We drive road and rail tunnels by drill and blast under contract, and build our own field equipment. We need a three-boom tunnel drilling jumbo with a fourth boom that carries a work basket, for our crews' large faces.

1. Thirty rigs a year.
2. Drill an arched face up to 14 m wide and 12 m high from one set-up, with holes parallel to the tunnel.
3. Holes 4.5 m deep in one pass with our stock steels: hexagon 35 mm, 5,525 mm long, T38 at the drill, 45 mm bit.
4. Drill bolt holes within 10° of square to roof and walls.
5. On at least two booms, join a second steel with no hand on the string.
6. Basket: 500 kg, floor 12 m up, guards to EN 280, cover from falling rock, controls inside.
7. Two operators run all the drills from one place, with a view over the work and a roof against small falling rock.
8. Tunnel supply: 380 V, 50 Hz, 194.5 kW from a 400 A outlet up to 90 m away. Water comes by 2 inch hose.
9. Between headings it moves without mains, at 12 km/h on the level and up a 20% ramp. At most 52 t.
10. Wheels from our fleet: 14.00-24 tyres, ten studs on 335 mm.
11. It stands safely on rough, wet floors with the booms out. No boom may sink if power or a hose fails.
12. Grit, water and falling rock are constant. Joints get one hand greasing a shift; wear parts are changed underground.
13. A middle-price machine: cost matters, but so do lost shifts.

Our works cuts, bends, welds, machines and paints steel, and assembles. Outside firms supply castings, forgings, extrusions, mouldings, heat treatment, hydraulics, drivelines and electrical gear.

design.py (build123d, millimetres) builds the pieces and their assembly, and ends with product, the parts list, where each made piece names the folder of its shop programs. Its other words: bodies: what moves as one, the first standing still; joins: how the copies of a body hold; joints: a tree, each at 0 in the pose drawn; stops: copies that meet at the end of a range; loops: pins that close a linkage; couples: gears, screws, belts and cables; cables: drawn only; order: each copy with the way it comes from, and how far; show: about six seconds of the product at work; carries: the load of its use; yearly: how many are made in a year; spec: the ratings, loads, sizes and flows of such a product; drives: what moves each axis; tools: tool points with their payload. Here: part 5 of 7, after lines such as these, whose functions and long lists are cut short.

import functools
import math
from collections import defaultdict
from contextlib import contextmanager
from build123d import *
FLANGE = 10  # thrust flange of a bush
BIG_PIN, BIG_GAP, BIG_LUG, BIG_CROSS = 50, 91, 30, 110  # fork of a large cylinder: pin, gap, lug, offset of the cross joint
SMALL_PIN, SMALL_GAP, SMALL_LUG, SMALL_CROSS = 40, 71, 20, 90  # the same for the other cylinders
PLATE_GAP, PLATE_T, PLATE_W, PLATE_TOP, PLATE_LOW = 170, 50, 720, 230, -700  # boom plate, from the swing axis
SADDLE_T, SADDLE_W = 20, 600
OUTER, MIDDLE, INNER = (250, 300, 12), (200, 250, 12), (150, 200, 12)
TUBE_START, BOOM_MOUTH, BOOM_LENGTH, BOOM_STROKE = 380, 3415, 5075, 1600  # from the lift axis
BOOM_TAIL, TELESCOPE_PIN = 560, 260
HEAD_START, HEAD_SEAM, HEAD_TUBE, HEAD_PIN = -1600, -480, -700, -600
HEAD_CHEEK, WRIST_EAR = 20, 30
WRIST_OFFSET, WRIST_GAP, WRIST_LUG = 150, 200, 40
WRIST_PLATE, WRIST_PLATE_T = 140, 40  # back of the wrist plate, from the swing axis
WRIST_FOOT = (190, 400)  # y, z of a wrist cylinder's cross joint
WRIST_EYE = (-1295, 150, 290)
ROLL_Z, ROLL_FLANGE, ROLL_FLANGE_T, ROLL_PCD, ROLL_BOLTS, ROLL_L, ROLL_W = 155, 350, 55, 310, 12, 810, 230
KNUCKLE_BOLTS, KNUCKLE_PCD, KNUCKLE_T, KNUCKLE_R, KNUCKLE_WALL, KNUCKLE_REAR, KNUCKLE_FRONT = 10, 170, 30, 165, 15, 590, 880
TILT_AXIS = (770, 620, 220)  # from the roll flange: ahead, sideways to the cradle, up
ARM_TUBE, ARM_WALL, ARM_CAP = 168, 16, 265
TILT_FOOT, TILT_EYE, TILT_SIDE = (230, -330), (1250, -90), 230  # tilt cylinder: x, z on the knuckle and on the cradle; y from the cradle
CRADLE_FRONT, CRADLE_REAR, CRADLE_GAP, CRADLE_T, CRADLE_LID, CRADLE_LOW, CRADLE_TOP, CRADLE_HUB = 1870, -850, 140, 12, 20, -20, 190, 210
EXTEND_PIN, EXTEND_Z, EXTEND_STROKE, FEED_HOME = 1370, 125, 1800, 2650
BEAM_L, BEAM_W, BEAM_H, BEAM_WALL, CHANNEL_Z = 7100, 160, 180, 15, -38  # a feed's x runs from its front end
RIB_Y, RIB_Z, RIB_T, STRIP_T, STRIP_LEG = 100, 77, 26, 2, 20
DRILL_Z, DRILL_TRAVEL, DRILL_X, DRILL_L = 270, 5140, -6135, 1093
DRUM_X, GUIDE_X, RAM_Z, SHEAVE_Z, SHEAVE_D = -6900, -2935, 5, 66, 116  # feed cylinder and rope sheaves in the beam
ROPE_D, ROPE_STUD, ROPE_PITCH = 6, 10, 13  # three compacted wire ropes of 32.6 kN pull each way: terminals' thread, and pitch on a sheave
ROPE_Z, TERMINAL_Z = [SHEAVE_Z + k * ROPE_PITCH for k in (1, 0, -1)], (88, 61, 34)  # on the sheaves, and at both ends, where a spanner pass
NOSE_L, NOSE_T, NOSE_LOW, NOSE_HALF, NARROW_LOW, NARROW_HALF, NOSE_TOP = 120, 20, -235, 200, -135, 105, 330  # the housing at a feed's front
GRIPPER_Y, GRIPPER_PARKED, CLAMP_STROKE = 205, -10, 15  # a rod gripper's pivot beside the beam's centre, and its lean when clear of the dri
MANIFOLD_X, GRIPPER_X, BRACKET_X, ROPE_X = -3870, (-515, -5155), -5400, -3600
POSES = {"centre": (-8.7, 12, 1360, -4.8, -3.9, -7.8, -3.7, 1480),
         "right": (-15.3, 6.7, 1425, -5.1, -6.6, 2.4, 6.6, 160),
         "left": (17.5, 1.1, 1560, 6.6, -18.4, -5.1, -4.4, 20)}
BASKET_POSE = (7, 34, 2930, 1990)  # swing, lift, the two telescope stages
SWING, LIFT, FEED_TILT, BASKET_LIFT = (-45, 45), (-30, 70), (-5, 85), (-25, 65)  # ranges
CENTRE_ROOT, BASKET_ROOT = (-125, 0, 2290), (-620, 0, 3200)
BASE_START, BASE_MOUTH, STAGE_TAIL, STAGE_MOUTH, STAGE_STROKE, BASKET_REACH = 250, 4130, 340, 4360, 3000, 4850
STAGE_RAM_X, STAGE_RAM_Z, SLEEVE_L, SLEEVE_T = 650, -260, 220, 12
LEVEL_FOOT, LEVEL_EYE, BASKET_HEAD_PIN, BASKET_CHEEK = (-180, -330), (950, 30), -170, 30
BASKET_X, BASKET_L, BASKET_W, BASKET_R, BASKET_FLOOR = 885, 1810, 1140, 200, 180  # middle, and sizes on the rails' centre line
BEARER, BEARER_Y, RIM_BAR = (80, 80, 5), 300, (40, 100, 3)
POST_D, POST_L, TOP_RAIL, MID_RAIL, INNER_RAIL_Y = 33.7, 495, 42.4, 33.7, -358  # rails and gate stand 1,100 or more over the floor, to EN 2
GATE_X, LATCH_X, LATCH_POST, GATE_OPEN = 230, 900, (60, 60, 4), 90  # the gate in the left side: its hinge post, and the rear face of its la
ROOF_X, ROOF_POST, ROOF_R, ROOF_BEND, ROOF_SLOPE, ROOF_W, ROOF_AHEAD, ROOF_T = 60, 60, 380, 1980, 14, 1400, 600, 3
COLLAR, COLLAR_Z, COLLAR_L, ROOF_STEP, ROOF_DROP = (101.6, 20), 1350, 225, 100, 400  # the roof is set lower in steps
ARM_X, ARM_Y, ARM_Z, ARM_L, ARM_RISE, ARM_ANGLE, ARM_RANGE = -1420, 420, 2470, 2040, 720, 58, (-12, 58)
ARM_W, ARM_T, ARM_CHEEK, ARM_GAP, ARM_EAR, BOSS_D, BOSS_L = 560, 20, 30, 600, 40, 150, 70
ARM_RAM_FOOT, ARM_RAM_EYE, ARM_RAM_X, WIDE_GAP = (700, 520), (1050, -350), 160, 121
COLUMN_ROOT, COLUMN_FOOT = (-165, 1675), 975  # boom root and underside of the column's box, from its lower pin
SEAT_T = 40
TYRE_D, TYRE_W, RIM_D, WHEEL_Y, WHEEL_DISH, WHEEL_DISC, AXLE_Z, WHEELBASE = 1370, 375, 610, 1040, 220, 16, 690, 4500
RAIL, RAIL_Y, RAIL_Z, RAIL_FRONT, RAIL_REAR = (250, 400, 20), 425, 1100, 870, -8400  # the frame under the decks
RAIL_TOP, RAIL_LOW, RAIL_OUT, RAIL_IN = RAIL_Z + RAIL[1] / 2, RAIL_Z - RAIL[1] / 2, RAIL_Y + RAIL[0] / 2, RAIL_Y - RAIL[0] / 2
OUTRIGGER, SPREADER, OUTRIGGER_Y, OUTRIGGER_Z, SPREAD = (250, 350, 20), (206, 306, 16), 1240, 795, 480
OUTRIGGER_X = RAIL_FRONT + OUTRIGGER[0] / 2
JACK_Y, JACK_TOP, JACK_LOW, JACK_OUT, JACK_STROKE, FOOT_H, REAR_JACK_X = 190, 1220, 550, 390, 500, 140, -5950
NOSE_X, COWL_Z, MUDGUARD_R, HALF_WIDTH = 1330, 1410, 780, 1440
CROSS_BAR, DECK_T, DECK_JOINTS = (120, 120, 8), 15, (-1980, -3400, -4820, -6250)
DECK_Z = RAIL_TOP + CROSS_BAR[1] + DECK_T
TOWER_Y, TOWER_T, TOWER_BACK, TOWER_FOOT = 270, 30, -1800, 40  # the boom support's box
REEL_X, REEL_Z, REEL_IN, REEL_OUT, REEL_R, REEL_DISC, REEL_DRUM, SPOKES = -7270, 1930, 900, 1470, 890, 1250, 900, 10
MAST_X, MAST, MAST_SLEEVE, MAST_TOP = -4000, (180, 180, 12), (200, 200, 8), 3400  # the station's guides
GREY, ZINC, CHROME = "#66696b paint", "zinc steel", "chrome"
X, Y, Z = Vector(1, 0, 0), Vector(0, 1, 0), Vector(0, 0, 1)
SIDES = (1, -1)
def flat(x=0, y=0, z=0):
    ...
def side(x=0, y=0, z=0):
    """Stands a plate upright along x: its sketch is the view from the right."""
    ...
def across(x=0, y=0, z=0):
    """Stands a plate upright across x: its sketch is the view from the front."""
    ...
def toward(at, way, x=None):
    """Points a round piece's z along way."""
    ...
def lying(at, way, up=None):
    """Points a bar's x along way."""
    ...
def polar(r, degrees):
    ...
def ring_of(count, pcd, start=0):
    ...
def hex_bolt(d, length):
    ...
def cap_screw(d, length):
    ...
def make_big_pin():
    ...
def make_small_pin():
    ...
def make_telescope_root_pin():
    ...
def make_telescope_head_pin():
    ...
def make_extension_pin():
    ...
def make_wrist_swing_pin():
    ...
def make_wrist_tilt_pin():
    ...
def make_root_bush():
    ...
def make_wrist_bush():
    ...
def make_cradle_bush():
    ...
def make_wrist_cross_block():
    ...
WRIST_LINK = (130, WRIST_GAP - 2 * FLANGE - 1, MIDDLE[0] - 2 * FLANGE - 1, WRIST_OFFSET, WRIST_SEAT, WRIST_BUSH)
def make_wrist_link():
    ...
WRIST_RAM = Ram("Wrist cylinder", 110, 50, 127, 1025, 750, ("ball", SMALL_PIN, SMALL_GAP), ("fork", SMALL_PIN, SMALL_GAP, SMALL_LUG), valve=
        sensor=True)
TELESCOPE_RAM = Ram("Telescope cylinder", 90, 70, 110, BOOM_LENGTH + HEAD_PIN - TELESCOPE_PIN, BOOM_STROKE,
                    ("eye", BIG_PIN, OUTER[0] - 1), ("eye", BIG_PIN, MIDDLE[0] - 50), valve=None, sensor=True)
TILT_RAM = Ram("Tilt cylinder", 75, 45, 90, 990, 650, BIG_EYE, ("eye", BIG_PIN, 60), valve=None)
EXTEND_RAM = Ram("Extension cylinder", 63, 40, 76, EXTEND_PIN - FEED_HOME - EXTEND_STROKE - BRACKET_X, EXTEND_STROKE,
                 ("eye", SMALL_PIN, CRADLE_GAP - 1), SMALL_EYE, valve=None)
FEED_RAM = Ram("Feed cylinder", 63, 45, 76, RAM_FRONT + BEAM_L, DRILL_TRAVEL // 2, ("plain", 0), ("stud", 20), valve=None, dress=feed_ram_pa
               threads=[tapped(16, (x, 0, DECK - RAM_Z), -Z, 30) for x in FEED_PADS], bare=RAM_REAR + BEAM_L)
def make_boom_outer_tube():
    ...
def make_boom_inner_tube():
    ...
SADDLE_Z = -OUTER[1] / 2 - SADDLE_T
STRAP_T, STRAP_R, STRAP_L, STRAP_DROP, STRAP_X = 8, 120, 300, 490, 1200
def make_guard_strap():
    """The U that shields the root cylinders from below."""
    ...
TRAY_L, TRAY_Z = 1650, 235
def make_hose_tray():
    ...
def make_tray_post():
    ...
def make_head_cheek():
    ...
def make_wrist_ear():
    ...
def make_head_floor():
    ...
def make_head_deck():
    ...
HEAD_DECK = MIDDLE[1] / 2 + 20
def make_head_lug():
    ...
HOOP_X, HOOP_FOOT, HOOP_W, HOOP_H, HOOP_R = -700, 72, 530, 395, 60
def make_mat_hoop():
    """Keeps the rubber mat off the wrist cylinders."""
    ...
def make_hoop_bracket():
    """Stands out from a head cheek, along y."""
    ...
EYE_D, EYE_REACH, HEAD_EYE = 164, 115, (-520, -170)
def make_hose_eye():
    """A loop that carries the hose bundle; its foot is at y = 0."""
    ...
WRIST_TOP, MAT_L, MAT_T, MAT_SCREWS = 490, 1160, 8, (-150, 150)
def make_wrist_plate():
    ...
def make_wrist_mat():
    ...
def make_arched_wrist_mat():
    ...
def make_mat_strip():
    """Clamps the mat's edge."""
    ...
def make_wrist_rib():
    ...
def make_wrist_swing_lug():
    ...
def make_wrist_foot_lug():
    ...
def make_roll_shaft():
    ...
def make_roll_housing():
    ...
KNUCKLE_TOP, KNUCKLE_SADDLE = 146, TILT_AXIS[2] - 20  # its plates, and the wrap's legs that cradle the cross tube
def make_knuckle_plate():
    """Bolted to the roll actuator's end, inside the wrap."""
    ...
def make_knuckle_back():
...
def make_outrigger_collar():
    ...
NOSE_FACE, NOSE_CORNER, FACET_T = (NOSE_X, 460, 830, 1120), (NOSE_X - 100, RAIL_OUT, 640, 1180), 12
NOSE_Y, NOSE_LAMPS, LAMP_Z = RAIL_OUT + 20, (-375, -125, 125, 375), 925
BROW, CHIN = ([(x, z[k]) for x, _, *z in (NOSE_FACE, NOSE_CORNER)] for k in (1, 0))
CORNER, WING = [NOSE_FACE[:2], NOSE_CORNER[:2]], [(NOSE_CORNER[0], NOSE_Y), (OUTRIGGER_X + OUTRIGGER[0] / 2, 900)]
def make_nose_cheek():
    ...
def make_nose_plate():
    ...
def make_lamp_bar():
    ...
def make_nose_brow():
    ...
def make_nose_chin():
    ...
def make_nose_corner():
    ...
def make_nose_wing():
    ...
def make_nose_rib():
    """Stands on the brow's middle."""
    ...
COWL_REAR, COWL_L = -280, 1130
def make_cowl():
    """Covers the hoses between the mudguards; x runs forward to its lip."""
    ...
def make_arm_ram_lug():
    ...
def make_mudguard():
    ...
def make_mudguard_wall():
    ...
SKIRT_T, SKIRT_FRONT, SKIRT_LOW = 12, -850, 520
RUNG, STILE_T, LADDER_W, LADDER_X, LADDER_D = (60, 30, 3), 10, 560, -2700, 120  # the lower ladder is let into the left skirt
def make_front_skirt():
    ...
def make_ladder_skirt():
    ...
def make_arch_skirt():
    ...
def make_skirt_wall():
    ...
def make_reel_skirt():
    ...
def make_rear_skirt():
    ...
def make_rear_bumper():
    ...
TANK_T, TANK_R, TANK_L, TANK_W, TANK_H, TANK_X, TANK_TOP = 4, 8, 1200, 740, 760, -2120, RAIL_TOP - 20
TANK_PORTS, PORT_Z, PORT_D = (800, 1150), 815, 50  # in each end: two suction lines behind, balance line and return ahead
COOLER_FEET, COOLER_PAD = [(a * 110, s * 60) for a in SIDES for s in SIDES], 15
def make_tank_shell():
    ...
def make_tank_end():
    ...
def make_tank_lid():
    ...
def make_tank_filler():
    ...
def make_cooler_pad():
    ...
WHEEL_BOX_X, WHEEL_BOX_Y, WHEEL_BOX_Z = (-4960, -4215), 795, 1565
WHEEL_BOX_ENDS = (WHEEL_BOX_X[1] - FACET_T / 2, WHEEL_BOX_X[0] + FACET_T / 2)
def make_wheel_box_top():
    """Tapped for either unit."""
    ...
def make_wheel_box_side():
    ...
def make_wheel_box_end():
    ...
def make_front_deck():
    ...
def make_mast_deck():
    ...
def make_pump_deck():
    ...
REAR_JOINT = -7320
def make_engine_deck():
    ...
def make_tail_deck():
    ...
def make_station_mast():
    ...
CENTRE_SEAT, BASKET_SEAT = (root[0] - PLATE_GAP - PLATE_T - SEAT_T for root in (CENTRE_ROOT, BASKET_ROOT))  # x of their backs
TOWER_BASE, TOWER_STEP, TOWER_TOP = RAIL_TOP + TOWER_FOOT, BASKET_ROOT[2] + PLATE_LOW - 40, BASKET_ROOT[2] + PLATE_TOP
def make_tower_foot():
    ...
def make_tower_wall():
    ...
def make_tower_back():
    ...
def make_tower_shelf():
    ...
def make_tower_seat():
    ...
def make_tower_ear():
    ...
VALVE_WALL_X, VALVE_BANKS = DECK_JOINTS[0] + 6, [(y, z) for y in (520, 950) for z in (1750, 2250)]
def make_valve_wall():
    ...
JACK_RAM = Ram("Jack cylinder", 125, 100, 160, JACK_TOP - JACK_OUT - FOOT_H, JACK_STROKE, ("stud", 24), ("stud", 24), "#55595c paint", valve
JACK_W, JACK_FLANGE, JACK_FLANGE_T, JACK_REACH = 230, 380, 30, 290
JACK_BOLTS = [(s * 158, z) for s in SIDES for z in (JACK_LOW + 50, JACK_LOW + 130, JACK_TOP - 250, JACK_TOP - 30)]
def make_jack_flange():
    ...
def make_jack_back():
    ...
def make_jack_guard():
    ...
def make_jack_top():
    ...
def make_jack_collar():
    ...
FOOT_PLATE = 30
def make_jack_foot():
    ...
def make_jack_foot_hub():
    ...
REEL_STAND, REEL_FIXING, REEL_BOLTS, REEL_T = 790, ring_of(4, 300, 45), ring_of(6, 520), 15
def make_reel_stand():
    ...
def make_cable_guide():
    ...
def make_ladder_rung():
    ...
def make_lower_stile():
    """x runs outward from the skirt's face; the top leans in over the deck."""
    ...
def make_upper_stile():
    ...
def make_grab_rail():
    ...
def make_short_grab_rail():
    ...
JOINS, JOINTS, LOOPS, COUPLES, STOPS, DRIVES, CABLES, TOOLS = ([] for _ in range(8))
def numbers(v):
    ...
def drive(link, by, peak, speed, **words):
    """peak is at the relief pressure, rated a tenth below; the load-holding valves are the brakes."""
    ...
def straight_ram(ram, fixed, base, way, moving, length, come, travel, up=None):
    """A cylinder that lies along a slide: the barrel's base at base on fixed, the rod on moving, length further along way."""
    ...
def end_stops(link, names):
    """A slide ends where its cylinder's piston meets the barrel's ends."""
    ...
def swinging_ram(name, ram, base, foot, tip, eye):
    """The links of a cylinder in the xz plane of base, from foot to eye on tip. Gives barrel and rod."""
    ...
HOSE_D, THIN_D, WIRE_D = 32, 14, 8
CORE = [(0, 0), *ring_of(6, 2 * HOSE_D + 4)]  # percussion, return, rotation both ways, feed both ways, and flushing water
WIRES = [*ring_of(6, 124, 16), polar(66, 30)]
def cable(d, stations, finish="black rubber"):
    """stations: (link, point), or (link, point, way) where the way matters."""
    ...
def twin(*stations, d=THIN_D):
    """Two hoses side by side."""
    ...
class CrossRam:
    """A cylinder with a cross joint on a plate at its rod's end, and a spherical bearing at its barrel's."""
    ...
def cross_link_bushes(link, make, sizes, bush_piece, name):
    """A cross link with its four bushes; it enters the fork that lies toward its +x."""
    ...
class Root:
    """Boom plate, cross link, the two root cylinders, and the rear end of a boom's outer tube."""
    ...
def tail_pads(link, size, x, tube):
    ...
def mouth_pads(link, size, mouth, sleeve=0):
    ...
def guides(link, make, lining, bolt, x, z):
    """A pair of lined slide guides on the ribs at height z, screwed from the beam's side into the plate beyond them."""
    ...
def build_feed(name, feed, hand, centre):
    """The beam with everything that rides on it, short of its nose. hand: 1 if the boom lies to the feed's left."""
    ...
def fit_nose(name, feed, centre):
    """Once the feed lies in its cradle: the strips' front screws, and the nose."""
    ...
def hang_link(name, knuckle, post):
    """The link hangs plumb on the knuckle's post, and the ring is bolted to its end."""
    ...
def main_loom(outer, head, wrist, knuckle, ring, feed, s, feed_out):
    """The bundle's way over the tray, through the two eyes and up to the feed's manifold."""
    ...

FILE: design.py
def boom_hoses(loom, s, water, air, outer, head, wrist, knuckle, cradle, tilt_barrel, rams):
    for spot in CORE[:-1]:
        loom.run(HOSE_D, spot, finish="#5a1c1a plastic" if spot == CORE[2] else "black rubber")
    loom.run(HOSE_D, CORE[-1], start=water)
    loom.run(WIRE_D, WIRES[5], start=air)
    loom.wire(4, None)  # flushing valve
    at = loom.root
    branch = [(outer, (620, s * 250, 260)), (outer, (400, s * 40, 330)), (outer, (340, 0, 170), -Z),
            (outer, (340, 0, TELESCOPE_RAM.outside / 2 - 1), -Z)]
    loom.pair(0, at + 2, *branch)
    loom.wire(6, at + 2, *branch)
    for side_of_boom, ram in rams.items():
        branch = [(head, (-1650, side_of_boom * 110, 420)), (ram.barrel, (-20, 0, 100), -X), (ram.barrel, (-220, 0, 85), -X)]
        loom.pair(1 + (side_of_boom == s), at + 6, *branch)
        if side_of_boom == s:
            loom.wire(3, at + 6, *branch)
    loom.wire(2, at + 10, (head, (-150, s * 300, -70)), (head, (0, s * (MIDDLE[0] / 2 + WRIST_EAR + 32), 0), Y * -s))
    loom.pair(3, at + 11, (wrist, (170, s * 170, -560)), (wrist, (260, s * 30, -300)), (wrist, (205, 0, ROLL_Z - ROLL_FLANGE / 2), Z))  # roll
    loom.pair(4, at + 14, (knuckle, (1450, s * -300, -800)), (knuckle, (1900, s * -390, -720)), (tilt_barrel, (TILT_RAM.gland - 60, 0, -44), Z))
    loom.pair(5, at + 14, (knuckle, (1130, s * -400, -400)), (cradle, (160, 0, -200)), (cradle, (150, 0, EXTEND_Z - 37), Z))  # feed extension


def feed_hoses(feed, sled, pusher, s):
    """From the manifold round the drum to the rock drill, and to the feed cylinder; and the wire ropes."""
    y, r = s * (UPRIGHT_Y + 55), 166
    for k, z in enumerate(HOSE_Z):
        wrap = [(pusher, (DRUM_X + u, s * v, z), Vector(-v, s * u)) for u, v in (polar(r, a) for a in range(90, 271, 45))]
        x, half = (-270, 58) if k < 4 else (480, 52) if k == 4 else (330, 62)  # percussion cylinder, flushing head, chuck housing
        port = [(sled, (x - 170, s * -r, z), X), (sled, (x, s * -half, 225 + k * 30 if k < 4 else DRILL_Z), Vector(0.4, s))]
        cable(24 if k < 5 else 10, [(feed, (MANIFOLD_X - 70, y, z + 20), -X), (feed, (-5600, s * 190, z - 10)), *wrap, *port])
    under = [(feed, (MANIFOLD_X - 50, y + s * 25, 185), -Z), (feed, (MANIFOLD_X - 350, s * 190, 10)), (feed, (-5150, s * 165, -10))]
    twin(*under, (feed, (-6800, s * 175, -110)), (feed, (55 - BEAM_L, s * 175, 35), Z), (feed, (55 - BEAM_L, s * 87, 125), Y * -s),
         (feed, (55 - BEAM_L, 0, RAM_Z + FEED_RAM.rod_d / 2), -Z))  # the oil goes in through the rod
    for way, x in ((X, GUIDE_X), (-X, DRUM_X)):
        r, reach = SHEAVE_D / 2, TERMINAL_L + SWAGE_L
        for z, held in zip(ROPE_Z, TERMINAL_Z):
            wrap = [(pusher, (x + way.X * u, v, z), Vector(-v * way.X, u)) for u, v in (polar(r + 0.5, a) for a in range(-90, 91, 45))]
            end = (sled, (way.X * (ANCHOR_X - TERMINAL_IN + reach), ANCHOR_Y, held), way)
            cable(ROPE_D, [end, *wrap, (feed, (ROPE_X + way.X * (FIXED_L / 2 - FIXED_THREAD + reach), FIXED_Y, held), -way)], ZINC)


def rod_handling_hoses(feed, s, grippers, jaw_ram):
    """From the selector valves under the beam, behind the cradle, and forward along the beam's far side."""
    def way(k, *stations):
        """The kth pair, whose stations (x, y outward, z) lie 24 further out than the pair's before it."""
        valve = [(feed, (MANIFOLD_X - 60, s * (UPRIGHT_Y + 132), 275 + 44 * (k // 2)), -X), (feed, (MANIFOLD_X - 420, s * (290 + 24 * k), 40)),
                 (feed, (-5450, s * (215 + 24 * k), -110)), (feed, (-5680 - 24 * k, 0, -190))]
        return [*valve, *[(feed, (x, -s * (y + 24 * k), z)) for x, y, z in stations]]

    forward, clamp_x = [(-5450, 230, -150), (-4700, 220, -110), (-3000, 175, -10), (-1500, 175, -20)], SWING_NOSE + GRIPPER_T + CLAMP_T / 2
    for k, (mount, arm), x in zip((1, 0), grippers, GRIPPER_X):
        along = [*forward, (x - 480, 230, -110)] if k else [(x - 380, 270, -140)]
        back = mount.local(feed.point((x - 1, 0, 0))).X
        twin(*way(k, *along), (mount, (back * 170 - 60, GRIPPER_Y + 110, -150)), (mount, (-75, GRIPPER_Y + 40, -33), Vector(0, -1, 1)), d=10)
        twin(*way(k + 2, *along), (mount, (back * 110 + 60, GRIPPER_Y + 170, 60)), (arm, (clamp_x + back * 30, 150, 240)), (arm, (clamp_x, 60, 245), -Y), d=10)
    twin(*way(4, *forward, (-950, 130, -170)), (feed, (-420, s * -110, -190)), (feed, (-70, NOSE_HOSES, -300)), (feed, (NOSE_L / 2, NOSE_HOSES, NOSE_LOW), Z),
         (jaw_ram, (90, 0, -JAW_RAM.outside / 2), Z), d=10)

def drill_boom(name, mount, hand, supply, ports, water, air):
    """One drill boom, built on a stand and bolted to mount. hand: 1 if the feed lies to the boom's right.

    supply is its hoses' way from the drilling valves; ports, water and air are the ways by which the others join them.
    """
    swing, lift, out, tilt, wrist_swing, roll, feed_tilt, feed_out = POSES[name]
    root = Root(name, mount, swing, lift, LIFT, hand)
    outer = root.boom
    head = outer.slide(name + " telescope", (BOOM_LENGTH, 0, 0), X, out, BOOM_STROKE)
    link = head.hinge(name + " wrist tilt", (0, 0, 0), -Y, tilt, (-LIFT[1], -LIFT[0]))
    wrist = link.hinge(name + " wrist swing", (WRIST_OFFSET, 0, 0), Z, wrist_swing, SWING)
    roll_x = WRIST_PLATE + WRIST_PLATE_T + ROLL_FLANGE_T
    knuckle = wrist.hinge(name + " roll", (roll_x, 0, ROLL_Z), X, roll, (-180, 180))
    ax, ay, az = TILT_AXIS
    cradle = knuckle.hinge(name + " feed tilt", (ax, -hand * ay, az), -Y, feed_tilt, FEED_TILT)
    feed = cradle.slide(name + " feed extension", (FEED_HOME, 0, FEED_Z), X, feed_out, EXTEND_STROKE)
    rams = {s: CrossRam(f"{name} wrist cylinder {label}", WRIST_RAM, wrist, (0, s * WRIST_FOOT[0], WRIST_FOOT[1]), SMALL_CROSS,
                        head, (WRIST_EYE[0], s * WRIST_EYE[1], WRIST_EYE[2])) for s, label in zip(SIDES, "AB")}
    tilt_foot = (ax + TILT_FOOT[0], -hand * (ay - TILT_SIDE), az + TILT_FOOT[1])
    tilt_barrel, tilt_rod = swinging_ram(name + " tilt cylinder", TILT_RAM, knuckle, tilt_foot, cradle, (TILT_EYE[0], hand * TILT_SIDE, TILT_EYE[1]))

    with mount.aside(name + " boom", X, 1000):
        with outer.aside(name + " outer tube"):
            tube, saddle = root.weld_tube(make_boom_outer_tube, TUBE_START, BOOM_MOUTH)
            strap = Plane((STRAP_X, SADDLE_W / 2 + STRAP_T, SADDLE_Z + SADDLE_T), -Z, -Y).location
            outer.put(make_guard_strap, strap, -Z, 600, weld=saddle)
            posts = [outer.put(make_tray_post, across(x, 0, OUTER[1] / 2), Z, weld=tube) for x in (BOOM_MOUTH - 520, BOOM_MOUTH - 230)]
            outer.put(make_hose_tray, flat(BOOM_MOUTH - 600, 0, TRAY_Z), X, TRAY_L, weld=posts)

        with head.aside(name + " telescope", X, BOOM_LENGTH):
            with head.aside(name + " inner tube"):
                tube = head.put(make_boom_inner_tube, flat(BOOM_TAIL - BOOM_LENGTH))
                cheeks = [head.put(make_head_cheek, side(0, s * (MIDDLE[0] + HEAD_CHEEK) / 2), Y * s, weld=tube) for s in SIDES]
                for s, cheek in zip(SIDES, cheeks):
                    head.put(make_wrist_ear, side(0, s * (MIDDLE[0] + WRIST_EAR) / 2), X, weld=cheek)
                head.put(make_head_floor, flat(z=-190), -Z, weld=cheeks)
                deck = head.put(make_head_deck, flat(z=HEAD_DECK - 10), Z, weld=cheeks)
                for ram in rams.values():
                    for u in SIDES:
                        x, y, z = ram.eye
                        head.put(make_head_lug, toward((x, y + u * (SMALL_GAP + SMALL_LUG) / 2, z), -Y, Z), Z, weld=deck)
                feet = [head.put(make_hoop_bracket, toward((HOOP_X, s * (MIDDLE[0] / 2 + HEAD_CHEEK), HOOP_FOOT - 6), Z, X * s), Y * s, weld=cheek)
                        for s, cheek in zip(SIDES, cheeks)]
                head.put(make_mat_hoop, Plane((HOOP_X, HOOP_W / 2, HOOP_FOOT), Z, X).location, Z, 400, weld=feet)
                head.put(make_hose_eye, toward((HEAD_EYE[0], hand * (MIDDLE[0] / 2 + HEAD_CHEEK), HEAD_EYE[1]), X, Z * -hand), Y * hand,
                        weld=cheeks[hand < 0])
            tail_pads(head, MIDDLE, BOOM_TAIL - BOOM_LENGTH, tube)
        mouth_pads(outer, OUTER, BOOM_MOUTH)
        telescope = straight_ram(TELESCOPE_RAM, outer, (TELESCOPE_PIN, 0, 0), X, head, TELESCOPE_RAM.closed + out, -X, 6500)
        outer.clevis_pin(make_telescope_root_pin, (TELESCOPE_PIN, 0, 0), Y)
        head.clevis_pin(make_telescope_head_pin, (HEAD_PIN, 0, 0), Y)
        end_stops(head, telescope)
        drive(head, telescope, TELESCOPE_RAM.push(), 150)
        root.finish()

        for s, ram in rams.items():
            ram.hang(make_wrist_cross_block, make_small_pin, Y * s)
        cross_link_bushes(link.at(lying(X * WRIST_OFFSET, -X)), make_wrist_link, WRIST_LINK, make_wrist_bush, name + " wrist link")
        head.main_pin(make_wrist_tilt_pin, (0, 0, 0), Y * -hand, X, sensor=True)
        with wrist.aside(name + " wrist plate", X, 400):
            plate = wrist.put(make_wrist_plate, across(WRIST_PLATE + WRIST_PLATE_T / 2))
            wrist.fork(make_wrist_swing_lug, (0, 0, 0), Z, WRIST_GAP, -X, plate)
            for s, ram in rams.items():
                wrist.fork(make_wrist_foot_lug, ram.foot, Z, SMALL_GAP, -X, plate)
                y, z = polar(ROLL_FLANGE / 2 + 20, 90 - s * 34)
                spoke = Vector(0, y, z).normalized()
                wrist.put(make_wrist_rib, toward((WRIST_PLATE + WRIST_PLATE_T, y, z + ROLL_Z), spoke.cross(X), spoke), X, weld=plate)
        wrist.main_pin(make_wrist_swing_pin, (0, 0, 0), -Z, X)
        for ram in rams.values():
            ram.close(make_small_pin, Z)
        top = wrist.at(lying((WRIST_PLATE + WRIST_PLATE_T / 2, 0, WRIST_TOP), -X))
        top.put(make_arched_wrist_mat if tilt > 0 else make_wrist_mat, flat(), Z, 50)
        top.put(make_mat_strip, flat(z=MAT_T + 2.5), Z, 50)
        top.screw(hex_bolt(10, 30), [(0, y, MAT_T + 5) for y in MAT_SCREWS], Z)
        drive(link, rams[1].names, 2 * WRIST_RAM.pull() * WRIST_FOOT[1] / 1000 * 0.9, 6, **{"with": wrist.body})
        drive(wrist, rams[-1].names, (WRIST_RAM.push() + WRIST_RAM.pull()) * WRIST_FOOT[0] / 1000 * 0.8, 6, **{"with": link.body})

        actuator = [wrist.place(make_roll_shaft, flat(roll_x, 0, ROLL_Z)), knuckle.place(make_roll_housing, flat())]
        wrist.step(actuator, X, 200)
        wrist.screw(cap_screw(16, 65), [(roll_x - 20, y, z + ROLL_Z) for y, z in ring_of(ROLL_BOLTS, ROLL_PCD, 15)], X)
        drive(knuckle, actuator, 18000, 20)
        with knuckle.aside(name + " knuckle", X):
            wrap = knuckle.put(make_knuckle_wrap, Plane((0, KNUCKLE_R + KNUCKLE_WALL, KNUCKLE_SADDLE), -Z, -Y).location)
            knuckle.put(make_knuckle_back, across(KNUCKLE_REAR + KNUCKLE_WALL / 2), Z, weld=wrap)
            plate = knuckle.put(make_knuckle_plate, across(ROLL_L + KNUCKLE_T / 2), Z, weld=wrap)
            post = knuckle.put(make_link_post, across(ROLL_L + KNUCKLE_T), X, weld=plate)
            arm = knuckle.put(make_knuckle_tube, lying((ax, hand * ARM_CAP, az), Y * -hand), Z, weld=wrap)
            for u in SIDES:
                knuckle.put(make_tilt_anchor, side(ax, tilt_foot[1] + u * hand * (BIG_GAP + BIG_LUG) / 2, az), Y * -hand, weld=arm)
            axle = toward((ax, -hand * ARM_END, az), Y * -hand)
            knuckle.put(make_stub_axle, axle, Y * -hand, weld=arm)
        knuckle.screw(cap_screw(20, 60), [(ROLL_L + KNUCKLE_T, y, z) for y, z in ring_of(KNUCKLE_BOLTS, KNUCKLE_PCD)], X)
        ring = hang_link(name, knuckle, post)
        knuckle.put(make_knuckle_cap, side(ax, hand * (ARM_CAP + 3), az), Y * hand, 50)
        knuckle.screw(cap_screw(8, 20), [(ax + dx, hand * (ARM_CAP + 6), az) for dx, _ in ring_of(2, ARM_TUBE - ARM_WALL)], Y * hand)
        tilter = [tilt_barrel.place(TILT_RAM.barrel, flat()), tilt_rod.place(TILT_RAM.rod, flat())]
        tilt_barrel.step(tilter, X, 300)
        knuckle.clevis_pin(make_big_pin, tilt_foot, Y * -hand)
        end_stops(tilt_rod, tilter)
        drive(cradle, tilter, TILT_RAM.push() * 0.22, 8)

        with cradle.aside(name + " feed unit", Y * -hand, 500):
            with cradle.aside(name + " cradle"):
                top = cradle.put(make_cradle_top, flat(z=CRADLE_TOP - CRADLE_LID / 2))
                walls = [cradle.put(make_cradle_side, side(0, s * (CRADLE_GAP + CRADLE_T) / 2), -Z, weld=top) for s in SIDES]
                cradle.put(make_cradle_floor, flat(z=CRADLE_LOW + CRADLE_T / 2 + 8), -Z, weld=walls)
                hub = cradle.put(make_cradle_hub, side(0, CRADLE_HUB / 2), Y, weld=walls)
                stub = toward((TILT_EYE[0], 0, TILT_EYE[1]), Y * hand)
                cradle.put(make_tilt_stub, stub, Y * hand, 400, weld=walls)
            for s in SIDES:
                cradle.put(make_cradle_bush, toward((0, s * CRADLE_HUB / 2, 0), Y * s), Y * s, 100, press=hub)
            extender = straight_ram(EXTEND_RAM, cradle, (EXTEND_PIN, 0, EXTEND_Z), -X, feed, EXTEND_RAM.closed + EXTEND_STROKE - feed_out, -X, 2500)
            cradle.clevis_pin(make_extension_pin, (EXTEND_PIN, 0, EXTEND_Z), Y)
            seats = cradle.at(flat(z=FEED_Z))
            for x in CRADLE_SEATS:
                guides(seats, make_slide_guide, make_slide_liner, hex_bolt(16, 80), x, -RIB_Z)
            with feed.aside(name + " feed", -X, 5200):
                sled, pusher, grippers = build_feed(name, feed, hand, name == "centre")
            jaw_ram = fit_nose(name, feed, name == "centre")
            with feed.aside(name + " extension bracket", -X, 400):
                bracket = feed.put(make_extension_bracket, flat(BRACKET_X, 0, -BEAM_H / 2 - 6))
                feed.fork(make_extension_lug, (BRACKET_X, 0, EXTEND_Z - FEED_Z), Y, SMALL_GAP, -Z, bracket)
            for s in SIDES:
                feed.screw(cap_screw(12, 25), [(BRACKET_X + x, y, -BEAM_H / 2 - 12) for x, y in BRACKET_BOLTS if y * s > 0], -Z, Y * (s * 120),
                        Z * -300)
            feed.clevis_pin(make_small_pin, (BRACKET_X, 0, EXTEND_Z - FEED_Z), Y)
            end_stops(feed, extender)
            drive(feed, extender, EXTEND_RAM.pull(), 200)
        knuckle.nipples(make_stub_axle, axle)
        cradle.nipples(make_tilt_stub, stub)
        axle_end = CRADLE_HUB / 2 + FLANGE + 0.5
        knuckle.put(make_axle_washer, side(ax, -hand * (ay + axle_end + 7.5), az), Y * -hand, 50)
        knuckle.screw(hex_bolt(16, 40), [(ax, -hand * (ay + axle_end + 15), az + z) for _, z in AXLE_SCREWS], Y * -hand)
        cradle.put(make_stub_washer, side(TILT_EYE[0], hand * (TILT_SIDE + 35.5), TILT_EYE[1]), Y * hand, 50)
        cradle.screw(hex_bolt(10, 25), [(TILT_EYE[0], hand * (TILT_SIDE + 40.5), TILT_EYE[1] + z) for _, z in STUB_SCREWS], Y * hand)
    root.bolt_on()
    loom = root.loom(supply, main_loom(outer, head, wrist, knuckle, ring, feed, hand, feed_out), ports)
    boom_hoses(loom, hand, water, air, outer, head, wrist, knuckle, cradle, tilt_barrel, rams)
    feed_hoses(feed, sled, pusher, hand)
    if grippers:
        loom.pair(8, None)
        rod_handling_hoses(feed, hand, grippers, jaw_ram)


def lamps(link, spots, way, up=Z):
    link.step([link.place(make_work_lamp, toward(at, way, up)) for at in spots], way, 30)


def between(line, y=0):
    """Lays a plate along a line (x, z), (x, z), with its own y across."""
    (x0, z0), (x1, z1) = line
    return lying((x0, y, z0), (x1 - x0, 0, z1 - z0))


def plunger(name, link, at, way):
    """An index plunger that is screwed in at a face, and pulled toward way. Gives its pin."""
    pin = link.slide(name, at, way, 0, PLUNGER_STROKE)
    unit = [link.place(make_plunger, toward(at, way)), pin.place(make_plunger_pin, toward((0, 0, 0), way))]
    link.step(unit, way, 40)
    JOINTS[-1]["holds_by"] = unit
    end_stops(pin, unit)
    return unit[1]


def basket_rails(basket, rims, sleeves):
    """Knee and hand rails, with the gate and its latch in the left side."""
    front, rear, y, foot = BASKET_X + BASKET_L / 2, BASKET_X - BASKET_L / 2, BASKET_W / 2, BASKET_FLOOR + RIM_BAR[1]
    spots = {1: [(front, 320, Y), (front, -320, Y), (1080, -y, X)], -1: [(GATE_X, y, X), (GATE_X, -y, X), (rear, 300, Y), (rear, -300, Y)]}
    ends = {1: flat(BASKET_X, -y), -1: flat(RAIL_END, y) * Rot(0, 0, 180)}
    latch_post = basket.put(make_latch_post, lying((LATCH_X + LATCH_POST[0] / 2, y, foot), Z), Z, weld=rims[1])

    def posts(make, z, below, more=()):
        return {s: [basket.put(make, lying((x, v, z), Z, rail), Z, weld=below[s]) for x, v, rail in spots[s] + list(more) * (s > 0)] for s in SIDES}

    lower = posts(make_knee_post, foot, rims)
    knee = {1: basket.put(make_front_knee_rail, Pos(0, 0, KNEE_Z) * ends[1], Z, 600, weld=[*lower[1], latch_post])}
    knee[-1] = basket.put(make_rear_knee_rail, Pos(0, 0, KNEE_Z) * ends[-1], Z, 700, weld=[*lower[-1], knee[1]])
    upper = posts(make_hand_post, KNEE_Z + MID_RAIL / 2, knee, [(front, s * 120, Y) for s in SIDES])
    gate = basket.hinge("basket gate", (GATE_X, y, KNEE_Z + MID_RAIL / 2), -Z, 0, (0, GATE_OPEN), after={"gate latch": PLUNGER_STROKE})
    hinge, low = JOINTS[-1], (POST_L - GATE_H) / 2
    with gate.aside("gate", Z, POST_L + 50):
        sleeve = gate.put(make_gate_sleeve, lying((0, 0, 0), Z))
        hoop = gate.put(make_gate_hoop, side(GATE_SLEEVE[0] / 2, 0, low), X, weld=sleeve)
        tab = gate.put(make_gate_tab, across(GATE_L + (POST_D + GATE_TAB) / 2, 0, LATCH_Z - KNEE_Z - MID_RAIL / 2), X, weld=hoop)
    with basket.aside("hand rails", Z):
        ahead = basket.put(make_front_hand_rail, Pos(0, 0, HAND_Z) * ends[1], weld=[*upper[1], latch_post])
        inner = basket.put(make_inner_rail, lying((rear + TOP_RAIL / 2, INNER_RAIL_Y, HAND_Z), X, Y), -X, 100, weld=ahead)
        basket.put(make_rear_hand_rail, Pos(0, 0, HAND_Z) * ends[-1], -X, 100, weld=[*upper[-1], ahead, inner])
    stops = [basket.put(make_gate_stop, side(LATCH_X - GATE_STOP_L, y + POST_D / 2 + 4, LATCH_Z - 90), Y, weld=latch_post),
             basket.put(make_gate_stop, side(GATE_X - POST_D / 2 - GATE_STOP_L, BEARER_Y, KNEE_Z + MID_RAIL / 2 + low), X, 100, weld=sleeves[0])]
    STOPS.extend({"joint": gate.body, "at": at, "between": [hoop, stop]} for at, stop in zip((0, GATE_OPEN), stops))
    basket.put(make_latch_lug, across(LATCH_X + 10, y, LATCH_Z), -Y, 100, weld=latch_post)
    hinge["holds_by"] = [plunger("gate latch", basket, (LATCH_X + 20, y + LATCH_Y, LATCH_Z), X), tab]


def basket_roof(basket, sleeves):
    """Its two posts slide in the collars, and a plunger in each holds the height."""
    for s, sleeve in zip(SIDES, sleeves):
        basket.put(make_roof_collar, lying((ROOF_X, s * BEARER_Y, COLLAR_Z), Z), Z, weld=sleeve)
    plungers, free = ("left roof plunger", "right roof plunger"), COLLAR_Z + COLLAR_L - ROOF_FOOT + 20
    roof = basket.slide("basket roof", (ROOF_X, 0, 0), Z, ROOF_DROP, ROOF_DROP + free, comes_out=True, after=dict.fromkeys(plungers, PLUNGER_STROKE))
    slide, roof = JOINTS[-1], roof.at(flat(z=-ROOF_DROP))
    slope = roof.at(flat(ROOF_R, 0, ROOF_BEND) * Rot(0, -ROOF_SLOPE, 0) * Pos(0, 0, ROOF_R))  # where the posts' bends end
    with roof.aside("basket roof", Z, free):
        posts = [roof.put(make_roof_post, Plane((0, BEARER_Y, ROOF_FOOT), Z, Y).location)]
        rung = slope.put(make_roof_rung, lying((40, ROOF_POST / 2 - BEARER_Y, 0), Y), Z, weld=posts)
        posts.append(roof.put(make_roof_post, Plane((0, -BEARER_Y, ROOF_FOOT), Z, Y).location, -Y, weld=rung))
        for s, post in zip(SIDES, posts):
            slope.put(make_post_cap, across(ROOF_ARM + 1.5, s * BEARER_Y), X, weld=post)
        slope.put(make_basket_roof, flat(ROOF_AHEAD, 0, ROOF_POST / 2) * Rot(0, 0, 180), Z, weld=posts)
    pins = [plunger(name, basket, (ROOF_X - COLLAR[0] / 2, s * BEARER_Y, PLUNGER_Z), -X) for name, s in zip(plungers, SIDES)]
    slide["holds_by"] = [pins[0], posts[0]]
    return roof, posts[0]


def build_basket(basket):
    bearers = [basket.put(make_floor_bearer, flat(BASKET_X - BASKET_L / 2 - 260, BEARER_Y, BEARER_Z))]
    ties = [basket.put(make_floor_cross_bearer, lying((x, BEARER[0] / 2 - BEARER_Y, BEARER_Z), Y), -Z, weld=bearers[0]) for x in CROSS_BEARERS]
    bearers.append(basket.put(make_floor_bearer, flat(BASKET_X - BASKET_L / 2 - 260, -BEARER_Y, BEARER_Z), -Y, weld=ties))
    brackets = [basket.put(make_basket_bracket, side(0, s * (SMALL_GAP + SMALL_LUG) / 2), -Z, weld=ties) for s in SIDES]
    hub_copy = basket.put(make_basket_hub, side(0, BASKET_HUB / 2), Y, weld=brackets)

    rims = {}
    for s in SIDES:
        place = flat(BASKET_X, 0, BASKET_FLOOR + RIM_BAR[1] / 2) * Rot(0, 0, 90 - s * 90) * Pos(0, -BASKET_W / 2)
        rims[s] = basket.put(make_basket_rim, place, Z, weld=[*bearers, *rims.values()])
    floor = basket.put(make_mesh_floor, flat(BASKET_X, 0, BASKET_FLOOR + MESH_T / 2), Z, weld=[*bearers, *ties, *rims.values()])
    sleeves = [basket.put(make_roof_sleeve, lying((ROOF_X, s * BEARER_Y, BASKET_FLOOR + MESH_T), Z), Z, weld=floor) for s in SIDES]
    basket.put(make_control_bracket, across(ROOF_X, 0, CONTROL_Z), X, weld=sleeves)
    basket_rails(basket, rims, sleeves)
    roof, post = basket_roof(basket, sleeves)
    STOPS.append({"joint": roof.body, "at": -ROOF_DROP, "between": [post, floor]})
    for s in SIDES:
        basket.put(make_wrist_bush, toward((0, s * BASKET_HUB / 2, 0), Y * s), Y * s, 80, press=hub_copy)
    basket.put(make_valve_bank, flat(ROOF_X + 5, 0, CONTROL_Z), [X * 300, Z * 600, X * 1500])
    basket.screw(hex_bolt(10, 25), [(ROOF_X + 20, y, CONTROL_Z + z) for y, z in CONTROL_BOLTS], X)
    basket.put(make_stop_button, toward((ROOF_X + 5, 215, CONTROL_Z + 150), X), X, 100)
    TOOLS.append({"on": floor, "at": numbers(basket.point((BASKET_X, 0, BASKET_FLOOR + MESH_T))), "payload_kg": 500})
    return floor


# The hoses hang in bights beside the basket boom's head, which pay out as the second stage extends
BASKET_BIGHT = [(-90, -560, -130), (-110, -860, 40), (-190, -820, 340), (-220, -440, 650)]
CYLINDER_BIGHT = [(-170, -560, -50), (-110, -700, 60), (-10, -600, 60)]


def basket_boom(mount, supply):
    swing, lift, first, second = BASKET_POSE
    root = Root("basket", mount, swing, lift, BASKET_LIFT, -1)
    base = root.boom
    middle = base.slide("basket first stage", (0, 0, 0), X, first, STAGE_STROKE)
    head = middle.slide("basket second stage", (BASKET_REACH, 0, 0), X, second, STAGE_STROKE)
    basket = head.hinge("basket levelling", (0, 0, 0), -Y, -lift, (-BASKET_LIFT[1], -BASKET_LIFT[0]))
    foot, eye = ((x, 0, z) for x, z in (LEVEL_FOOT, LEVEL_EYE))
    barrel, piston = swinging_ram("levelling cylinder", LEVEL_RAM, head, foot, basket, eye)
    ram_foot, ram_eye = (STAGE_RAM_X, 0, STAGE_RAM_Z), (STAGE_MOUTH - SLEEVE_L / 2, 0, STAGE_RAM_Z)

    with mount.aside("basket boom", [X * 100, X * 1000 + Z * 1000]):
        tube, _ = root.weld_tube(make_basket_base_tube, BASE_START, BASE_MOUTH)
        base.fork(make_stage_base_lug, ram_foot, Y, BIG_GAP, -Z, tube)
        base.put(make_barrel_stirrup, across(BASE_MOUTH - 230, 0, STAGE_RAM_Z), -Z, weld=tube)
        stage = straight_ram(STAGE_RAM, base, ram_foot, X, middle, STAGE_RAM.closed + first, X, 4000)
        base.clevis_pin(make_big_pin, ram_foot, Y)
        with middle.aside("basket stages", X, BASE_MOUTH):
            tube = middle.put(make_basket_middle_tube, flat(STAGE_TAIL))
            middle.put(make_stage_tail_plate, across(STAGE_TAIL - 12.5), -X, weld=tube)
            sleeve = middle.put(make_stage_sleeve, flat(STAGE_MOUTH - SLEEVE_L), X, weld=tube)
            middle.fork(make_stage_sleeve_lug, ram_eye, Y, BIG_GAP, -Z, sleeve)
            tail_pads(middle, MIDDLE, STAGE_TAIL, tube)
            inner = straight_ram(INNER_RAM, middle, (STAGE_TAIL, 0, 0), X, head, INNER_RAM.closed + second, X, 4500)
            with head.aside("basket inner stage", X, 4600):
                tube = head.put(make_basket_inner_tube, flat(INNER_TAIL))
                cheeks = [head.put(make_basket_head_cheek, side(0, s * (INNER[0] + BASKET_CHEEK) / 2), Y * s, weld=tube) for s in SIDES]
                floor = head.put(make_basket_head_floor, flat(z=-200), -Z, weld=cheeks)
                for s in SIDES:
                    head.put(make_levelling_lug, toward(Vector(foot) + Y * (s * (BIG_GAP + BIG_LUG) / 2), -Y, -Z), -Z, weld=floor)
                tail_pads(head, INNER, INNER_TAIL, tube)
            mouth_pads(middle, MIDDLE, STAGE_MOUTH, SLEEVE_T)
            head.clevis_pin(make_basket_head_pin, (BASKET_HEAD_PIN, 0, 0), Y)
        mouth_pads(base, OUTER, BASE_MOUTH)
        middle.clevis_pin(make_big_pin, ram_eye, Y)
        root.finish()
        with basket.aside("basket", X + Z, 600):
            floor = build_basket(basket)
        head.main_pin(make_basket_pin, (0, 0, 0), Y, Z)
        leveller = [barrel.place(LEVEL_RAM.barrel, flat()), piston.place(LEVEL_RAM.rod, flat())]
        barrel.step(leveller, -Z, 400)
        head.clevis_pin(make_big_pin, foot, Y)
        basket.clevis_pin(make_small_pin, eye, Y)
    root.bolt_on()
    for link, names in ((middle, stage), (head, inner), (piston, leveller)):
        end_stops(link, names)
    drive(middle, stage, STAGE_RAM.push(), 200)
    drive(head, inner, INNER_RAM.push(), 200)
    drive(basket, leveller, LEVEL_RAM.push() * 0.16, 6)
    sag = [(base, (2700, -230, 60)), (base, (3700, -220, 100)), (base, (4780, -220, -590)), (middle, (2750, -220, -700)),
            (middle, (3450, -220, -370)), (middle, (4150, -170, -120)),
           (head, (-2200, -220, -370)), (head, (-1400, -220, -670)), (head, (-560, -220, -330)), (head, (-230, -260, -150)),
           *[(basket, p) for p in BASKET_BIGHT], (basket, (-150, PILOT_Y - 40, CONTROL_Z - 60)), (basket, (ROOF_X + 5, PILOT_Y, CONTROL_Z), X)]
    loom = root.loom(supply, sag)
    for d, spots in ((22, ring_of(2, 24)), (10, ring_of(10, 62))):  # the basket's hand levers work the boom's valves by pilot lines
        for spot in spots:
            loom.run(d, spot)
    loom.wire(2, -2, (basket, (-90, 100, CONTROL_Z + 100)), (basket, (ROOF_X - 5, 215, CONTROL_Z + 150), X))
    loom.pair(0, loom.root + 2, (base, (760, -330, -120)), (base, (880, -150, -260)), (base, (880, -42, STAGE_RAM_Z), Y), apart=X)
    bight = [(basket, p) for p in CYLINDER_BIGHT]
    loom.pair(3, loom.root + 13, *bight, (head, (-170, -330, 60)), (head, (-190, -90, 200)),
              (head, (BASKET_HEAD_PIN, 0, 42), -Z), apart=X)  # second stage, fed through its rod
    loom.pair(4, loom.root + 13, *[(link, Vector(p) + X * 60) for link, p in bight], (barrel, (150, -250, -150)), (barrel, (200, -70, -150)),
              (barrel, (200, 0, -42), Z), apart=X)
    return floor


def arm_weldment(link, cheek, webs, bulkheads=()):
    """Two cheeks with plates between them, bulkheads between the first two plates, and a bushed boss at each corner."""
    y = (ARM_W - ARM_CHEEK) / 2
    cheeks = [link.put(cheek, side(0, y))]
    plates = [link.put(make, place, -Y, weld=cheeks[0]) for make, place in webs]
    ends = [link.put(make_arm_bulkhead, bulkhead_place(places), -Y, 600, weld=[cheeks[0], *plates[:2]]) for places in bulkheads]
    cheeks.append(link.put(cheek, side(0, -y), -Y, weld=[*plates, *ends]))
    places = [(toward((x, s * BOSS_OUT, 0), Y * s), s, wall) for x in (0, ARM_L) for s, wall in zip(SIDES, cheeks)]
    return plates, [(link.put(make_arm_boss, place, Y * s, 100, weld=wall), place, s) for place, s, wall in places]


def press_bushes(link, bosses):
    for boss, place, s in bosses:
        link.put(make_root_bush, place, Y * s, 100, press=boss)

def lifting_arm(name, s):
    """A parallelogram on side s of the boom support. In its frames x points outward. Gives the boom's mount."""
    tower = rig.at(flat(ARM_X, s * ARM_Y, ARM_Z) * Rot(0, 0, s * 90))
    ahead = Y * -s
    arm = tower.hinge(name + " arm", (0, 0, 0), -Y, ARM_ANGLE, ARM_RANGE)
    stay = tower.hinge(name + " arm link", (0, 0, ARM_RISE), -Y, ARM_ANGLE)
    column = arm.hinge(name + " column", (ARM_L, 0, 0), -Y, -ARM_ANGLE)
    LOOPS.append({"between": [stay.body, column.body], "at": numbers(column.point((0, 0, ARM_RISE))), "axis": numbers(column.way(Y))})
    foot, eye = Vector(ARM_RAM_FOOT[0] - ARM_Y, 0, ARM_RAM_FOOT[1] - ARM_Z), Vector(ARM_RAM_EYE[0], 0, ARM_RAM_EYE[1])
    barrel, piston = swinging_ram(name + " arm cylinder", ARM_RAM, tower, foot + Y * ARM_RAM_X, arm, eye + Y * ARM_RAM_X)

    for u in SIDES:
        shift = flat(y=(u - 1) * ARM_RAM_X)
        names = [barrel.place(ARM_RAM.barrel, shift), piston.place(ARM_RAM.rod, shift)]
        barrel.step(names, X, 1200)
        tower.clevis_pin(make_wide_pin, foot + Y * (u * ARM_RAM_X), Y * u)
        if u > 0:
            end_stops(piston, names)
            drive(arm, names, 2 * ARM_RAM.push() * 0.68, 3)
    with arm.aside(name + " arm", X, 600):
        webs = [(make_arm_top_flange, between(ARM_TOP)), (make_arm_under_flange, between(ARM_UNDER)),
                (make_arm_end_plate, between([(1970, -315), (2000, -125)]))]
        plates, bosses = arm_weldment(arm, make_arm_cheek, webs, ARM_BULKHEADS)
        down = between(ARM_UNDER).z_axis.direction * -1
        for u in SIDES:
            arm.fork(make_arm_lug, eye + Y * (u * ARM_RAM_X), Y, BIG_GAP, down, plates[1])
        press_bushes(arm, bosses)
    with stay.aside(name + " arm link", X, 600):
        press_bushes(stay, arm_weldment(stay, make_link_cheek, [(make_link_web, flat(z=u * 55)) for u in SIDES])[1])
    with column.aside(name + " column", Z, 1200):
        wall = column.put(make_column_outer_wall, across(COLUMN_OUTER_WALL) * Rot(0, 90 + s * 90, 0))
        ears = [column.put(make_column_ear, side(0, u * (ARM_GAP + ARM_EAR) / 2), Y * u, weld=wall) for u in SIDES]
        inner = column.put(make_column_inner_wall, across(COLUMN_WALL) * Rot(0, 90 + s * 90, 0), -X, weld=ears)
        slope = column.at(Rot(0, 0, -s * 90) * between([(x, z - 15) for x, z in COLUMN_SLOPE]) * Rot(90 - s * 90, 0, 0))
        slope.put(make_column_roof, flat(), Z * s, weld=[wall, inner])
        back = column.put(make_column_back, side(0, s * (ARM_GAP / 2 + 10)), -ahead, weld=[wall, inner, ears[s < 0]])
        face = column.at(flat(COLUMN_ROOT[0], 0, COLUMN_ROOT[1]) * Rot(0, 0, -s * 90))
        face.put(make_column_seat, across((ARM_GAP + SEAT_T) / 2), X, weld=[wall, inner, ears[s > 0]])
        mast = face.at(flat(-ARM_GAP / 2 - 40, -s * 130, 1450 - COLUMN_ROOT[1]))
        stalk = mast.put(make_lamp_stalk, lying((0, 0, 0), Z), -X, weld=back)
        mast.put(make_lamp_shield, across(24, 0, STALK_L + 30), X, weld=stalk)
        lamps(mast, [(28, u * 65, STALK_L + 30) for u in SIDES], X)
    chain_of_lamps(mast, [(55, u * 65, STALK_L + 30) for u in SIDES])
    rear = s * (ARM_GAP / 2 + 60)
    cable(8, [valve(1, s, 55), (rig, (VALVE_WALL_X + 160, s * 640, 2420)), (arm, (500, rear, -100)), (arm, (1800, rear + s * 20, -150)),
            (column, (0, rear + s * 20, 600)), (mast, (-10, 70, -100), Z),
              (mast, (0, 70, STALK_L - 250), Z), (mast, (55, 65, STALK_L - 25), Z)])
    for link, z in ((tower, 0), (tower, ARM_RISE), (column, 0), (column, ARM_RISE)):
        link.main_pin(make_arm_pin, (0, 0, z), ahead, Z)
    for u in SIDES:
        arm.clevis_pin(make_big_pin, eye + Y * (u * ARM_RAM_X), Y * u)
    return face.at(flat(ARM_GAP / 2 + SEAT_T + PLATE_T + PLATE_GAP)), arm, column, barrel


def jack(name, link):
    """A jack in its guard, bolted to a flange whose face is at x = 0; x points outward."""
    leg = link.slide(name, (JACK_Y, 0, JACK_OUT), -Z, JACK_OUT, JACK_STROKE)
    with link.aside(name, X):
        back = link.put(make_jack_back, across(10))
        guards = [link.put(make_jack_guard, side(0, s * (JACK_W / 2 - 17.5)), X, weld=back) for s in SIDES]
        link.put(make_jack_top, flat(z=JACK_TOP + 15), Z, weld=guards)
        link.put(make_jack_collar, flat(z=JACK_LOW + 10), -Z, weld=guards)
        ram = straight_ram(JACK_RAM, link, (JACK_Y, 0, JACK_TOP), -Z, leg, JACK_RAM.closed + JACK_OUT, -Z, 800)
        with leg.aside(name + " foot", -Z, 100):
            foot = leg.put(make_jack_foot, flat(z=FOOT_PLATE / 2))
            leg.put(make_jack_foot_hub, flat(), Z, weld=foot)
        leg.screw(hex_bolt(24, 140), [(0, 0, FOOT_PLATE)], -Z)
    link.screw(hex_bolt(20, 45), [(20, y, z) for y, z in JACK_BOLTS], X)
    end_stops(leg, ram)
    drive(leg, ram, JACK_RAM.push(), 50)


def outward(s, x=0, y=0):
    """The rig's frame, turned so that x points out to side s."""
    return rig.at(flat(x, s * y) * Rot(0, 0, s * 90))


def weld_frame():
    """The carrier's weldment: rails, outrigger, nose, boom support, tanks, decks, skirts and ladders. Gives the rear axle's seats."""
    rails = {1: rig.put(make_frame_rail, flat(RAIL_JOINT, RAIL_Y, RAIL_Z))}
    tails = {1: rig.put(make_frame_rail, flat(RAIL_REAR, RAIL_Y, RAIL_Z), -X, weld=rails[1])}
    ties = [[rig.put(make_frame_tie, lying((x, -RAIL_IN, RAIL_Z), Y), Z, 500, weld=rail) for x in places]
            for rail, places in ((rails[1], (600, -600, -1700, -3300)), (tails[1], (-5300, -6800, -8150)))]
    rails[-1] = rig.put(make_frame_rail, flat(RAIL_JOINT, -RAIL_Y, RAIL_Z), -Y, weld=ties[0])
    tails[-1] = rig.put(make_frame_rail, flat(RAIL_REAR, -RAIL_Y, RAIL_Z), -Y, weld=[rails[-1], *ties[1]])
    both, behind = list(rails.values()), list(tails.values())
    rig.put(make_station_ram_seat, flat(MAST_X, 0, RAIL_LOW + 40), -Z, weld=behind)
    rig.put(make_gearbox_seat, flat(GEARBOX_X, 0, RAIL_LOW - AXLE_SEAT_T / 2), -Z, weld=both)
    bumper = rig.put(make_rear_bumper, across(RAIL_REAR - 25), -X, weld=behind)
    with rig.aside("outrigger", X):
        bulkhead = rig.put(make_outrigger_bulkhead, side(OUTRIGGER_X, 0, OUTRIGGER_Z))
        tubes = {s: rig.put(make_outrigger_tube, lying((OUTRIGGER_X, s * BULKHEAD_T / 2, OUTRIGGER_Z), Y * s), Y * s, weld=bulkhead) for s in SIDES}
    cheeks = {s: rig.put(make_nose_cheek, side(0, s * (RAIL_OUT + 10)), Y * s, 900, weld=[rails[s], tubes[s]]) for s in SIDES}
    both_cheeks = list(cheeks.values())
    brow = rig.at(between(BROW) * Pos(0, 0, FACET_T / 2))
    facets = [brow.put(make_nose_brow, flat(), Z, weld=both_cheeks),
              rig.put(make_nose_chin, between(CHIN) * Pos(0, 0, -FACET_T / 2), X, weld=both_cheeks)]
    brow.put(make_nose_rib, side(z=FACET_T / 2), Z, weld=facets[0])
    nose = rig.put(make_nose_plate, across(NOSE_X + 10), X, weld=facets)
    rig.put(make_lamp_bar, across(NOSE_X + 25, 0, LAMP_Z), X, weld=nose)

    foot = rig.put(make_tower_foot, flat(z=RAIL_TOP + TOWER_FOOT / 2), Z, weld=both)
    walls = {s: rig.put(make_tower_wall, side(0, s * (TOWER_Y - TOWER_T / 2)), Z, weld=foot) for s in SIDES}
    pair = list(walls.values())
    rig.put(make_tower_back, across(TOWER_BACK + 30), -X, weld=pair)
    for x, z in ((CENTRE_SEAT - 220, TOWER_STEP - 30), (BASKET_SEAT - 220, TOWER_TOP - 130), (BASKET_SEAT - 660, TOWER_TOP - 130)):
        rig.put(make_tower_shelf, flat(x, 0, z), Z, weld=pair)
    for x, root in ((CENTRE_SEAT, CENTRE_ROOT), (BASKET_SEAT, BASKET_ROOT)):
        rig.put(make_tower_seat, across(x + SEAT_T / 2, 0, root[2]), X, weld=pair)

    tanks, seats, guards = {}, {}, []
    for s in SIDES:
        _, seats[s] = [rig.put(make_axle_seat, flat(x, s * RAIL_Y, RAIL_LOW - AXLE_SEAT_T / 2), -Z, weld=rail)
                       for x, rail in ((0, rails[s]), (-WHEELBASE, tails[s]))]
        for y in (930, OUTRIGGER_Y - 20):
            rig.put(make_outrigger_collar, side(OUTRIGGER_X, s * y, OUTRIGGER_Z), Y * s, 400, weld=tubes[s])
        for make, ((x0, y0), (x1, y1)), other in ((make_nose_corner, CORNER, nose), (make_nose_wing, WING, tubes[s])):
            run = Vector(x1 - x0, s * (y1 - y0)).normalized()
            rig.put(make, toward((x0, s * y0, 0), run.cross(Z), run) * Pos(0, 0, s * FACET_T / 2), run.cross(Z) * s, weld=[cheeks[s], other])
        for u in SIDES:
            outward(s, ARM_X, ARM_Y).put(make_tower_ear, side(0, u * (ARM_GAP + ARM_EAR) / 2, ARM_Z), X, weld=walls[s])
            for v in SIDES:
                outward(s, ARM_X).put(make_arm_ram_lug, side(0, u * ARM_RAM_X + v * (WIDE_GAP + BIG_LUG) / 2), X, weld=rails[s])
        outward(s, REAR_JACK_X).put(make_jack_flange, across(RAIL_OUT + JACK_FLANGE_T / 2), X, weld=tails[s])
        rig.put(make_station_mast, lying((MAST_X, s * RAIL_Y, RAIL_TOP), Z), Z, weld=tails[s])
        wall = rig.put(make_mudguard_wall, side(0, s * (RAIL_OUT + 5), AXLE_Z), Z, weld=rails[s])
        start = flat(0, s * RAIL_OUT, AXLE_Z) * Rot(0, 0, 90 - s * 90) * Rot(0, -60, 0) * Pos(0, 0, MUDGUARD_R)
        rig.put(make_mudguard, start, Y * s, 1000, weld=wall)
        guards.append(wall)
        with rig.aside(f"tank {s}", Y * s, 1000):
            corner = rig.at(flat(TANK_X, RAIL_OUT if s > 0 else -RAIL_OUT - TANK_W, TANK_TOP))
            tanks[s] = corner.put(make_tank_shell, Plane((0, 0, 0), -Z, Y).location)
            ends = [corner.put(make_tank_end, across(x), way, weld=tanks[s]) for x, way in ((TANK_T / 2, X), (-TANK_L - TANK_T / 2, -X))]
            lid = corner.put(make_tank_lid, flat(z=TANK_T / 2), Z, weld=tanks[s])
            corner.put(make_tank_filler, flat(-TANK_L / 2, TANK_W / 2, TANK_T), Z, weld=lid)
            rig.put(make_cooler_pad, across(TANK_X + TANK_T + COOLER_PAD / 2, s * TANK_PORTS[1], PORT_Z), X, weld=ends[0])
        JOINS.append([tanks[s], rails[s], "weld"])

    rig.put(make_cowl, flat(COWL_REAR, 0, COWL_Z), X, 1500, weld=[*guards, *both_cheeks])
    z = RAIL_TOP + CROSS_BAR[1] / 2
    bars = [rig.put(make_deck_bar, lying((x, -HALF_WIDTH, z), Y), Z, weld=both if x > RAIL_JOINT else behind) for x in (-2040, -3400, -5560, -6250)]
    bars += [rig.put(make_rear_deck_bar, lying((x, -HALF_WIDTH, z), Y), Z, weld=behind) for x in (REAR_JOINT, RAIL_REAR + 60)]
    decks = [rig.put(make, flat(z=DECK_Z - DECK_T / 2), Z, 2300 if make is make_mast_deck else 300, weld=[bars[k] for k in under])
             for make, under in ((make_front_deck, (0, 1)), (make_mast_deck, (1,)), (make_pump_deck, (2, 3)), (make_engine_deck, (3, 4)),
                     (make_tail_deck, (4, 5)))]
    JOINS.append([decks[1], decks[2], "weld"])
    for s in SIDES:
        turn = Rot(0, 0, 90 - s * 90)
        rig.put(make_valve_wall, flat(VALVE_WALL_X) * turn * across(), Z, weld=[rails[s], bars[0]])
        wall = rig.put(make_skirt_wall, flat(SKIRT_FRONT - SKIRT_T / 2) * turn * across(), Y * s, 1000, weld=rails[s])
        y = s * (HALF_WIDTH + SKIRT_T / 2)
        if s > 0:
            skirts = [rig.put(make_ladder_skirt, side(0, y), Y, weld=[wall, bars[0]]), rig.put(make_arch_skirt, side(0, y), Y, weld=bars[1])]
        else:
            rig.put(make_front_skirt, side(0, y), -Y, weld=[wall, bars[0], bars[1]])
        box = [rig.put(make_wheel_box_side, side(0, s * (WHEEL_BOX_Y + FACET_T / 2)), Z, weld=decks[1:3])]
        box += [rig.put(make_wheel_box_end, flat(x) * turn * across(), Z, weld=[box[0], under]) for x, under in zip(WHEEL_BOX_ENDS, decks[1:3])]
        rig.put(make_wheel_box_top, flat(z=WHEEL_BOX_Z - DECK_T / 2) * Rot(90 - s * 90, 0, 0), Z, weld=box)
        rig.put(make_reel_skirt if s > 0 else make_rear_skirt, side(0, y), Y * s, weld=[bars[2], bumper])
    rig.put(make_reel_stand, side(REEL_X, REEL_STAND, REEL_Z), Z, weld=decks[3])
    rig.put(make_cable_guide, Plane((RAIL_REAR - 25, HALF_WIDTH - 310, 1185), Z, -X).location, Z, weld=bumper)

    def ladder(make, x, y, under, rungs, rail, grip):
        stiles = [rig.put(make, across(x - d, y), Y + Z, weld=piece) for d, piece in zip((0, LADDER_W + STILE_T), under)]
        for dy, z in rungs:
            rig.put(make_ladder_rung, lying((x - STILE_T / 2, y + dy, z), -X), Y, weld=stiles)
        rig.put(rail, Pos(x + STILE_T / 2, y) * grip * Plane((0, 0, 0), X, -Y).location, X, weld=stiles[0])

    ladder(make_lower_stile, LADDER_X, HALF_WIDTH + SKIRT_T, [[skirt, decks[0]] for skirt in skirts],
           [(-35, 410), (-35, 690), (-35, 970), (-35, 1250), (-80, 1500), (-260, 1640)], make_short_grab_rail, flat(0, -45, 1470) * Rot(50, 0, 0))
    ladder(make_upper_stile, -1990, 1390, [decks[0]] * 2, [(0, 1800), (0, 2160), (0, 2520)], make_grab_rail, flat(z=1700))
    return seats
